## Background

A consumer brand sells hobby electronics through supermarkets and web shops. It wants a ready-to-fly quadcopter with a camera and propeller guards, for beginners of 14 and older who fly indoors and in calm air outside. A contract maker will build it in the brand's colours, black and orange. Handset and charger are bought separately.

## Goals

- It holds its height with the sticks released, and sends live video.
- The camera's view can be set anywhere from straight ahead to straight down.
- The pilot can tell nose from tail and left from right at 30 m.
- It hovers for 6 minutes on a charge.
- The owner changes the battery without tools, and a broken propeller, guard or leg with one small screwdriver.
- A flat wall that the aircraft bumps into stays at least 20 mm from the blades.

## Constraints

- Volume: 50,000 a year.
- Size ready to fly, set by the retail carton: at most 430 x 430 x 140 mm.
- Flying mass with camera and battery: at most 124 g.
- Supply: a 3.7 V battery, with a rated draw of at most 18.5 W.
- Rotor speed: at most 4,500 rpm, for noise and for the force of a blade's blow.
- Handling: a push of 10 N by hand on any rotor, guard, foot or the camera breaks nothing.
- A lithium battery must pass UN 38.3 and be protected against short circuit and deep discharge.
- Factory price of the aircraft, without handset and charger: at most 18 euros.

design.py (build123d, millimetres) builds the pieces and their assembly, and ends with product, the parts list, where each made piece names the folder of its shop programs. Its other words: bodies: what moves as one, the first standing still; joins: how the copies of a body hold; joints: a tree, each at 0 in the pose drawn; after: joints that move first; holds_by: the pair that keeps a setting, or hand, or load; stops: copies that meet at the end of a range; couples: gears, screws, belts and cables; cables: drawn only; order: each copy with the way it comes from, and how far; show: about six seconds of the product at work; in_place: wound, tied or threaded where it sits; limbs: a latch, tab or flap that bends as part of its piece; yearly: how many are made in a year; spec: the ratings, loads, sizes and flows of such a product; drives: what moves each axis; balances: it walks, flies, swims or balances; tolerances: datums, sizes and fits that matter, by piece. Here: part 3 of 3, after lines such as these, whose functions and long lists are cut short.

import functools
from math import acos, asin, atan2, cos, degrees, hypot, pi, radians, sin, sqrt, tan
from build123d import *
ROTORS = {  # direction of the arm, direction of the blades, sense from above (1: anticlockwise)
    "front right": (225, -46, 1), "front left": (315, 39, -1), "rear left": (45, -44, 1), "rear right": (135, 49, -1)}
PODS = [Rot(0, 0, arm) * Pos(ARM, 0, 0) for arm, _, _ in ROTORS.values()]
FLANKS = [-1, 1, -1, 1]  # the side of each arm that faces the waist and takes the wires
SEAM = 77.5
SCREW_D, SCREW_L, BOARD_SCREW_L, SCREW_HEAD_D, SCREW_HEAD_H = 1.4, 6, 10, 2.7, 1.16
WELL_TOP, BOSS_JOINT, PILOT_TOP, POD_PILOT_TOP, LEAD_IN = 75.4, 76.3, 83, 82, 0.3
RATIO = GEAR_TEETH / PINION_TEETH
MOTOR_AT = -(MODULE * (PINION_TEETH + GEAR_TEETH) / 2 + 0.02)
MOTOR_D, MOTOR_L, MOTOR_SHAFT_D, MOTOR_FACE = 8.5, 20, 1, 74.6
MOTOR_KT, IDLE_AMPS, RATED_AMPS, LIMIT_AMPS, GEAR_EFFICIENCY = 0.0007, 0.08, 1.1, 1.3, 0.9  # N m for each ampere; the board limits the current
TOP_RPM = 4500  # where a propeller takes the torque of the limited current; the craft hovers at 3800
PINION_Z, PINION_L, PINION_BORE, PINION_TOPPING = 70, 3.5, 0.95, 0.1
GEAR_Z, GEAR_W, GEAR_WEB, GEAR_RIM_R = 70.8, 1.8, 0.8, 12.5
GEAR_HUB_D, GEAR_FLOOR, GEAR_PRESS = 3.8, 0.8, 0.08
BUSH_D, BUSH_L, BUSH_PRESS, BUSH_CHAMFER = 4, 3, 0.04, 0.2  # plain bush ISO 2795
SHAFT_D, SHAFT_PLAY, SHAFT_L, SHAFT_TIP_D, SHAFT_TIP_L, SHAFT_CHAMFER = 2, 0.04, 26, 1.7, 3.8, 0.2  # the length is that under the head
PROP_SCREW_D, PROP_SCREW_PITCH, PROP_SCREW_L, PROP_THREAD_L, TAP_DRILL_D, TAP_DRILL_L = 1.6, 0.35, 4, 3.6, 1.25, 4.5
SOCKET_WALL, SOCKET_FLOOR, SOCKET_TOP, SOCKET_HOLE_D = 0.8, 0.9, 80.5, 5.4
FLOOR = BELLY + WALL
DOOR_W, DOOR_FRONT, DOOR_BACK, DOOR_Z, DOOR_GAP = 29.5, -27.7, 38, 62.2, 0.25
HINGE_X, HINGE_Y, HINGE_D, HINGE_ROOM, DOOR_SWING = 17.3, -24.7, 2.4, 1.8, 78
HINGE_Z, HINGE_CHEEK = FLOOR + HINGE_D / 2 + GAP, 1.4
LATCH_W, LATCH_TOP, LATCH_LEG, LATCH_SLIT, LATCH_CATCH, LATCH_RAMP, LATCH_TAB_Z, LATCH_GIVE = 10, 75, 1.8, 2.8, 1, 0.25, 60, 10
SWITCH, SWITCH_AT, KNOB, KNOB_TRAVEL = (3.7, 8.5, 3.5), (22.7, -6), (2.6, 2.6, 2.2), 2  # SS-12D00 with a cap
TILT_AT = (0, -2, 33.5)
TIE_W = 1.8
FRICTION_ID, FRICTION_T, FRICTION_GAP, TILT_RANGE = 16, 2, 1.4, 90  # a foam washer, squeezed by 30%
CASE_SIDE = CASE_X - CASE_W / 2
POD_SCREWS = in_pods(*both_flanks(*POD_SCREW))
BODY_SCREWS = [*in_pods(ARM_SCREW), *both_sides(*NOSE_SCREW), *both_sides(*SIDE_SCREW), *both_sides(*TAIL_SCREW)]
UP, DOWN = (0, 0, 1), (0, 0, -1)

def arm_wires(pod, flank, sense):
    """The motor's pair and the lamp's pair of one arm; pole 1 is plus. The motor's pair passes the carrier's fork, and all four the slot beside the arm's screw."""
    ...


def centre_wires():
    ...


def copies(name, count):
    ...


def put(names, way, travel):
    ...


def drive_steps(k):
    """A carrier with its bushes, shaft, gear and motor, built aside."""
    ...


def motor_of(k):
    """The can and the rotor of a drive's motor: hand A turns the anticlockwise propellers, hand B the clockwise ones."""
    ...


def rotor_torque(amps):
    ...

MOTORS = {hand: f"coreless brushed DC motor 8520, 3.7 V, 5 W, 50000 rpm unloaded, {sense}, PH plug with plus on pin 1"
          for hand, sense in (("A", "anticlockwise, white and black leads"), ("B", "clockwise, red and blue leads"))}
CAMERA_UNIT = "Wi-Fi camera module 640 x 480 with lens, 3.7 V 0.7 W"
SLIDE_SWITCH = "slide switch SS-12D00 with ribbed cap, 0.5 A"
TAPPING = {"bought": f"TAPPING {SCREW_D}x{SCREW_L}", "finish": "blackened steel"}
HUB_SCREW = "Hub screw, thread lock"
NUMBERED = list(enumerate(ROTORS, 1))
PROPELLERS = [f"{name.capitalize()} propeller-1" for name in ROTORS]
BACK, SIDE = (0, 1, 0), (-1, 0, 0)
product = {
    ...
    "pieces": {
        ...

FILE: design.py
        **{f"Motor {hand}": {"bought": name, "finish": "nickel", "material": "steel", "grams": 4.87} for hand, name in MOTORS.items()},
        **{f"Motor rotor {hand}": {"bought": name, "finish": "steel", "material": "steel", "grams": 0.13} for hand, name in MOTORS.items()},
        "Bush": {"bought": f"oiled sintered bronze bush ISO 2795, {SHAFT_D} x {BUSH_D} x {BUSH_L}", "finish": "bronze", "material": "sintered bronze", "grams": 0.18},
        "Battery": {"bought": "LiPo pouch cell 752040, 3.7 V 0.38 Ah 25C, with protection board and thermistor, 42.5 long in all", "finish": "aluminium", "grams": 10.5},
        "Battery socket": {"bought": "battery socket BT2.0, 2 poles, 9 A", "finish": "white plastic", "material": "PA6", "grams": 0.25},
        "Battery plug": {"bought": "battery plug BT2.0, 2 poles, 9 A", "finish": "white plastic", "material": "PA6", "grams": 0.25},
        "Camera socket": {"bought": "wire socket 1.25 mm, 3 poles", "finish": "white plastic", "material": "PA6", "grams": 0.1},
        "Camera plug": {"bought": "wire plug 1.25 mm, 3 poles", "finish": "white plastic", "material": "PA6", "grams": 0.1},
        "Power switch": {"bought": SLIDE_SWITCH, "finish": "nickel", "material": "steel", "grams": 0.3},
        "Switch knob": {"bought": SLIDE_SWITCH, "finish": "black plastic", "material": "PA6", "grams": 0.05},
        "Camera module": {"bought": CAMERA_UNIT, "finish": "green plastic", "material": "FR4", "grams": 2.2},
        "Camera lens": {"bought": CAMERA_UNIT, "finish": "#b0203c plastic", "material": "PC", "grams": 0.5},
        "Red lamp": {"bought": "LED 3", "finish": "red plastic"},
        "Blue lamp": {"bought": "LED 3", "finish": "blue plastic"},
        "Damper": {"bought": "soft silicone grommet for flight boards, bore 3, for a 4 mm hole", "finish": "blue rubber", "material": "silicone", "grams": 0.06},
        **{f"{name} tie": {"bought": f"cable tie {TIE_W} mm, cut short", "finish": "black plastic", "material": "PA6", "grams": 0.02} for name in ("Lead", "Supply")},
        "Barometer foam": {"bought": "open-cell foam strip, without adhesive", "finish": "dark grey foam", "material": "foam", "grams": 0.01},
        "Board screw": {"bought": f"washer-head tapping screw PWA {SCREW_D} x {BOARD_SCREW_L}", "finish": "blackened steel", "material": "steel", "grams": 0.16,
                        "threads": [{"male": True, "d": SCREW_D, "pitch": -0.5, "from": [0, 0, 0], "to": [0, 0, -BOARD_SCREW_L]}]},
        HUB_SCREW: {"bought": f"ISO7045 M{PROP_SCREW_D}x{PROP_SCREW_L}"},
        **{f"{name} screw": TAPPING for name in ("Shell", "Guard", "Leg", "Bracket", "Pivot", "Case")},
    },
    "bodies": {
        "frame": ["Lower shell-1"],
        **{f"{name} rotor": [PROPELLERS[k - 1], f"Rotor shaft-{k}", f"Main gear-{k}", f"{HUB_SCREW}-{k}"] for k, name in NUMBERED},
        **{f"{name} motor": [motor_of(k)[1], f"Pinion-{k}"] for k, name in NUMBERED},
        "door": ["Battery door-1", "Camera bracket-1", *copies("Bracket screw", 2), "Pivot hub-1", "Friction washer-1", "Pivot screw-1", "Barrel cap-1"],
        "camera": ["Camera front-1", "Camera back-1", "Camera module-1", "Camera lens-1", "Lead tie-1", *copies("Case screw", 2)],
        "knob": ["Switch knob-1"],
    },
    "joins": [
        # The eyes are welded by ultrasound; the ridges that melt are not drawn
        ["Dorsal fin-1", "Upper shell-1", "stake"], ["Left eye-1", "Upper shell-1", "weld"], ["Right eye-1", "Upper shell-1", "weld"],
        *[[inner, f"{outer}-{k}", "press"] for k, _ in NUMBERED for inner, outer in (
            (f"Bush-{k}", "Carrier"), (f"Bush-{k + 4}", "Carrier"), (motor_of(k)[0], "Carrier"), (f"Rotor shaft-{k}", "Main gear"), (motor_of(k)[1], "Pinion"))],
        *[[name, "Lower shell-1", "press"] for name in (*copies("Red lamp", 2), *copies("Blue lamp", 2))],
        # The plugs hold by their contacts and are pulled by hand.
        ["Camera plug-1", "Camera socket-1", "press"], ["Battery plug-1", "Battery socket-1", "press"],
        ["Barrel cap-1", "Camera bracket-1", "snap"],
        # The cell's pad is self-adhesive; the barometer's foam has a dab of glue under each end.
        ["Barometer foam-1", "Flight board-1", "glue"], ["Cell pad-1", "Battery-1", "glue"],
    ],
    # The drive's press seats keep some interference at both ends of their bands.
    "tolerances": {
        "Pinion": {"features": [{"at": [0, 0, PINION_L / 2], "size": [-0.04, 0.02]}]},
        "Main gear": {"features": [{"at": [(SHAFT_TIP_D - GEAR_PRESS) / 2, 0, GEAR_WEB / 2], "size": [-0.02, 0.045]}]},
        "Carrier": {"features": [{"at": [MOTOR_AT, 0, (MOTOR_FACE + SOCKET_TOP) / 2 - BOSS_JOINT], "size": [-0.02, 0.066]}]},
    },
    "joints": [
        *[{"name": f"{name} {part}", "type": "hinge", "on": "frame", "moves": f"{name} {part}", "at": list((pod * Pos(x, 0, SEAM)).position), "axis": [0, 0, sense]}
          for pod, (name, (_, _, sense)) in zip(PODS, ROTORS.items()) for part, x in (("rotor", 0), ("motor", MOTOR_AT))],
        {"name": "door", "type": "hinge", "on": "frame", "moves": "door", "at": [0, HINGE_Y, HINGE_Z], "axis": [-1, 0, 0], "range": [0, DOOR_SWING],
         "after": {"latch": LATCH_GIVE}, "holds_by": ["latch", "Lower shell-1"]},
        {"name": "camera tilt", "type": "hinge", "on": "door", "moves": "camera", "at": [CASE_SIDE, *TILT_AT[1:]], "axis": [1, 0, 0], "range": [0, TILT_RANGE],
         "holds_by": ["Friction washer-1", "Camera front-1"]},
        {"name": "switch", "type": "slide", "on": "frame", "moves": "knob", "at": [*SWITCH_AT, FLOOR], "axis": [0, 1, 0], "range": [0, KNOB_TRAVEL],
         "holds_by": ["Switch knob-1", "Power switch-1"]},
    ],
    "limbs": [{"name": "latch", "of": "Battery door-1", "at": [0, DOOR_BACK - LATCH_LEG, LATCH_TOP - 2], "axis": [-1, 0, 0], "range": [0, LATCH_GIVE],
               "box": [[-LATCH_W / 2 - 0.5, DOOR_BACK - LATCH_LEG - LATCH_SLIT / 2, LATCH_TAB_Z - 1], [LATCH_W / 2 + 0.5, DOOR_BACK + 2, LATCH_TOP - 2]]}],
    "stops": [
        {"joint": "door", "at": 0, "between": ["Battery door-1", "Battery tray-1"]},
        # This holds with the camera level; tilted down, it meets the belly up to 20 degrees later
        {"joint": "door", "at": DOOR_SWING, "between": ["Camera front-1", "Lower shell-1"]},
        {"joint": "camera tilt", "at": 0, "between": ["Camera front-1", "Pivot hub-1"]},
        {"joint": "camera tilt", "at": TILT_RANGE, "between": ["Camera back-1", "Pivot hub-1"]},
        *[{"joint": "switch", "at": end, "between": ["Switch knob-1", "Power switch-1"]} for end in (0, KNOB_TRAVEL)],
    ],
    "couples": [{"follows": f"{name} motor", "drive": f"{name} rotor", "ratio": -RATIO, "between": [f"Pinion-{k}", f"Main gear-{k}"]} for k, name in NUMBERED],
    "drives": [{"joint": f"{name} rotor", "by": motor_of(k), "rated": rotor_torque(RATED_AMPS), "peak": rotor_torque(LIMIT_AMPS), "speed": 6 * TOP_RPM} for k, name in NUMBERED],
    "balances": True,
    # Rails: VBAT, 3.7 V from the cell, 5.5 A at full throttle, by the 9 A battery plug and two 1.3 mm wires to J1.
    #        VMOT, 3.7 V behind the master transistor Q6, 5.2 A: the motors. Q6 conducts only while the controller holds Q7 on.
    #        VSW, 3.7 V behind the power switch (two wires to the plug J13), 0.3 A: regulator, lamps and camera.
    #        +3V0 from U5, 40 mA: controller U1, inertial sensor U2, barometer U3, receiver U4 with its wire aerial.
    #        The cell's own protection board cuts VBAT off on a short, when empty, and by its thermistor when hot.
    # Motors: low-side transistors Q1 to Q4, plugs J3 to J6 (2 A, plus on pin 1), one pair down each arm.
    #         A motor would stall at 8 A. The controller reads a shunt under each transistor, holds the current to 1.3 A,
    #         and stops all four when one stays at that limit at a low duty for half a second: its rotor is blocked.
    # Lamps: 10 mA each, switched by Q5, plugs J7 to J10, one pair down each arm.
    # Camera: VSW, ground and a serial line from J11, through the socket in the belly and the outside lead.
    # Stop: the handset's stop button, loss of signal or the power switch turns Q6 off, and Q1 to Q4 too; there are no brakes or encoders.
    # The wires' plugs on the board are not drawn: each wire ends at its pin
    "cables": [*[w for pod, flank, (_, _, sense) in zip(PODS, FLANKS, ROTORS.values()) for w in arm_wires(pod, flank, sense)], *centre_wires()],
    "order": [
        {"put": ["Lower shell-1"]},
        put([*copies("Red lamp", 2), *copies("Blue lamp", 2), "Camera socket-1"], UP, 20),
        put(["Power switch-1", "Switch knob-1"], UP, 20),
        put("Battery door-1", UP, 30),
        # The owner puts the cell in last, through the open door, and plugs it in; here the door stays shut, so it goes in from above
        {"group": "cell", "steps": [{"put": ["Battery-1"]}, put("Cell pad-1", UP, 10)]},
        put("@cell", UP, 25),
        put("Battery tray-1", UP, 25),
        # The socket's lead and the aerial are soldered to the board on the bench; all other leads plug in.
        {"group": "board", "steps": [{"put": ["Flight board-1"]}, put("Barometer foam-1", UP, 10), put(copies("Damper", 4), UP, 10)]},
        put("@board", UP, 20),
        {"put": ["Supply tie-1"], "in_place": "tied"},
        {"group": "connector", "steps": [{"put": ["Battery socket-1"]}, put("Battery plug-1", SIDE, 10)]},
        put("@connector", UP, 25),
        put(copies("Board screw", 4), UP, 15),
        *[step for k, _ in NUMBERED for step in (drive_steps(k), put(f"@drive {k}", UP, 25))],
        {"group": "top", "steps": [{"put": ["Upper shell-1"]}, put(["Dorsal fin-1", "Left eye-1", "Right eye-1"], UP, 20)]},
        put("@top", UP, 35),
        put(copies("Shell screw", len(POD_SCREWS + BODY_SCREWS)), DOWN, 25),
        put(copies("Leg", 4), DOWN, 15),
        put(copies("Leg screw", 4), DOWN, 25),
        put(copies("Guard", 4), UP, 30),
        put(copies("Guard screw", 4), UP, 15),
        put(PROPELLERS, UP, 25),
        put(copies(HUB_SCREW, 4), UP, 20),
        {"group": "camera", "steps": [
            {"put": ["Camera front-1"]}, put(["Camera module-1", "Camera lens-1"], BACK, 25), {"put": ["Lead tie-1"], "in_place": "tied"},
            {"group": "hub", "steps": [{"put": ["Pivot hub-1"]}, put("Friction washer-1", SIDE, 8)]}, put("@hub", BACK, 15),
            put("Camera back-1", BACK, 20), put(copies("Case screw", 2), BACK, 30),
            put("Camera bracket-1", SIDE, 35), put("Pivot screw-1", SIDE, 20), put("Barrel cap-1", SIDE, 12)]},
        put("@camera", DOWN, 15),
        put(copies("Bracket screw", 2), DOWN, 15),
        put("Camera plug-1", DOWN, 6),
    ],
    "show": [
        {"move": {"switch": KNOB_TRAVEL}, "seconds": 0.4},
        {"light": True, "seconds": 0.3},
        {"move": {f"{name} rotor": 720 for name in ROTORS}, "seconds": 1.5},
        {"move": {**{f"{name} rotor": 2880 for name in ROTORS}, "camera tilt": 70}, "seconds": 2, "steady": True},
        {"move": {**{f"{name} rotor": 5040 for name in ROTORS}, "camera tilt": 0}, "seconds": 2, "steady": True},
    ],
    "spec": {"size": [385, 385, 130], "grams": 124, "volts": 3.7, "watts": 18.5, "run_hours": 0.1, "use": "toy", "rpm": TOP_RPM},
}
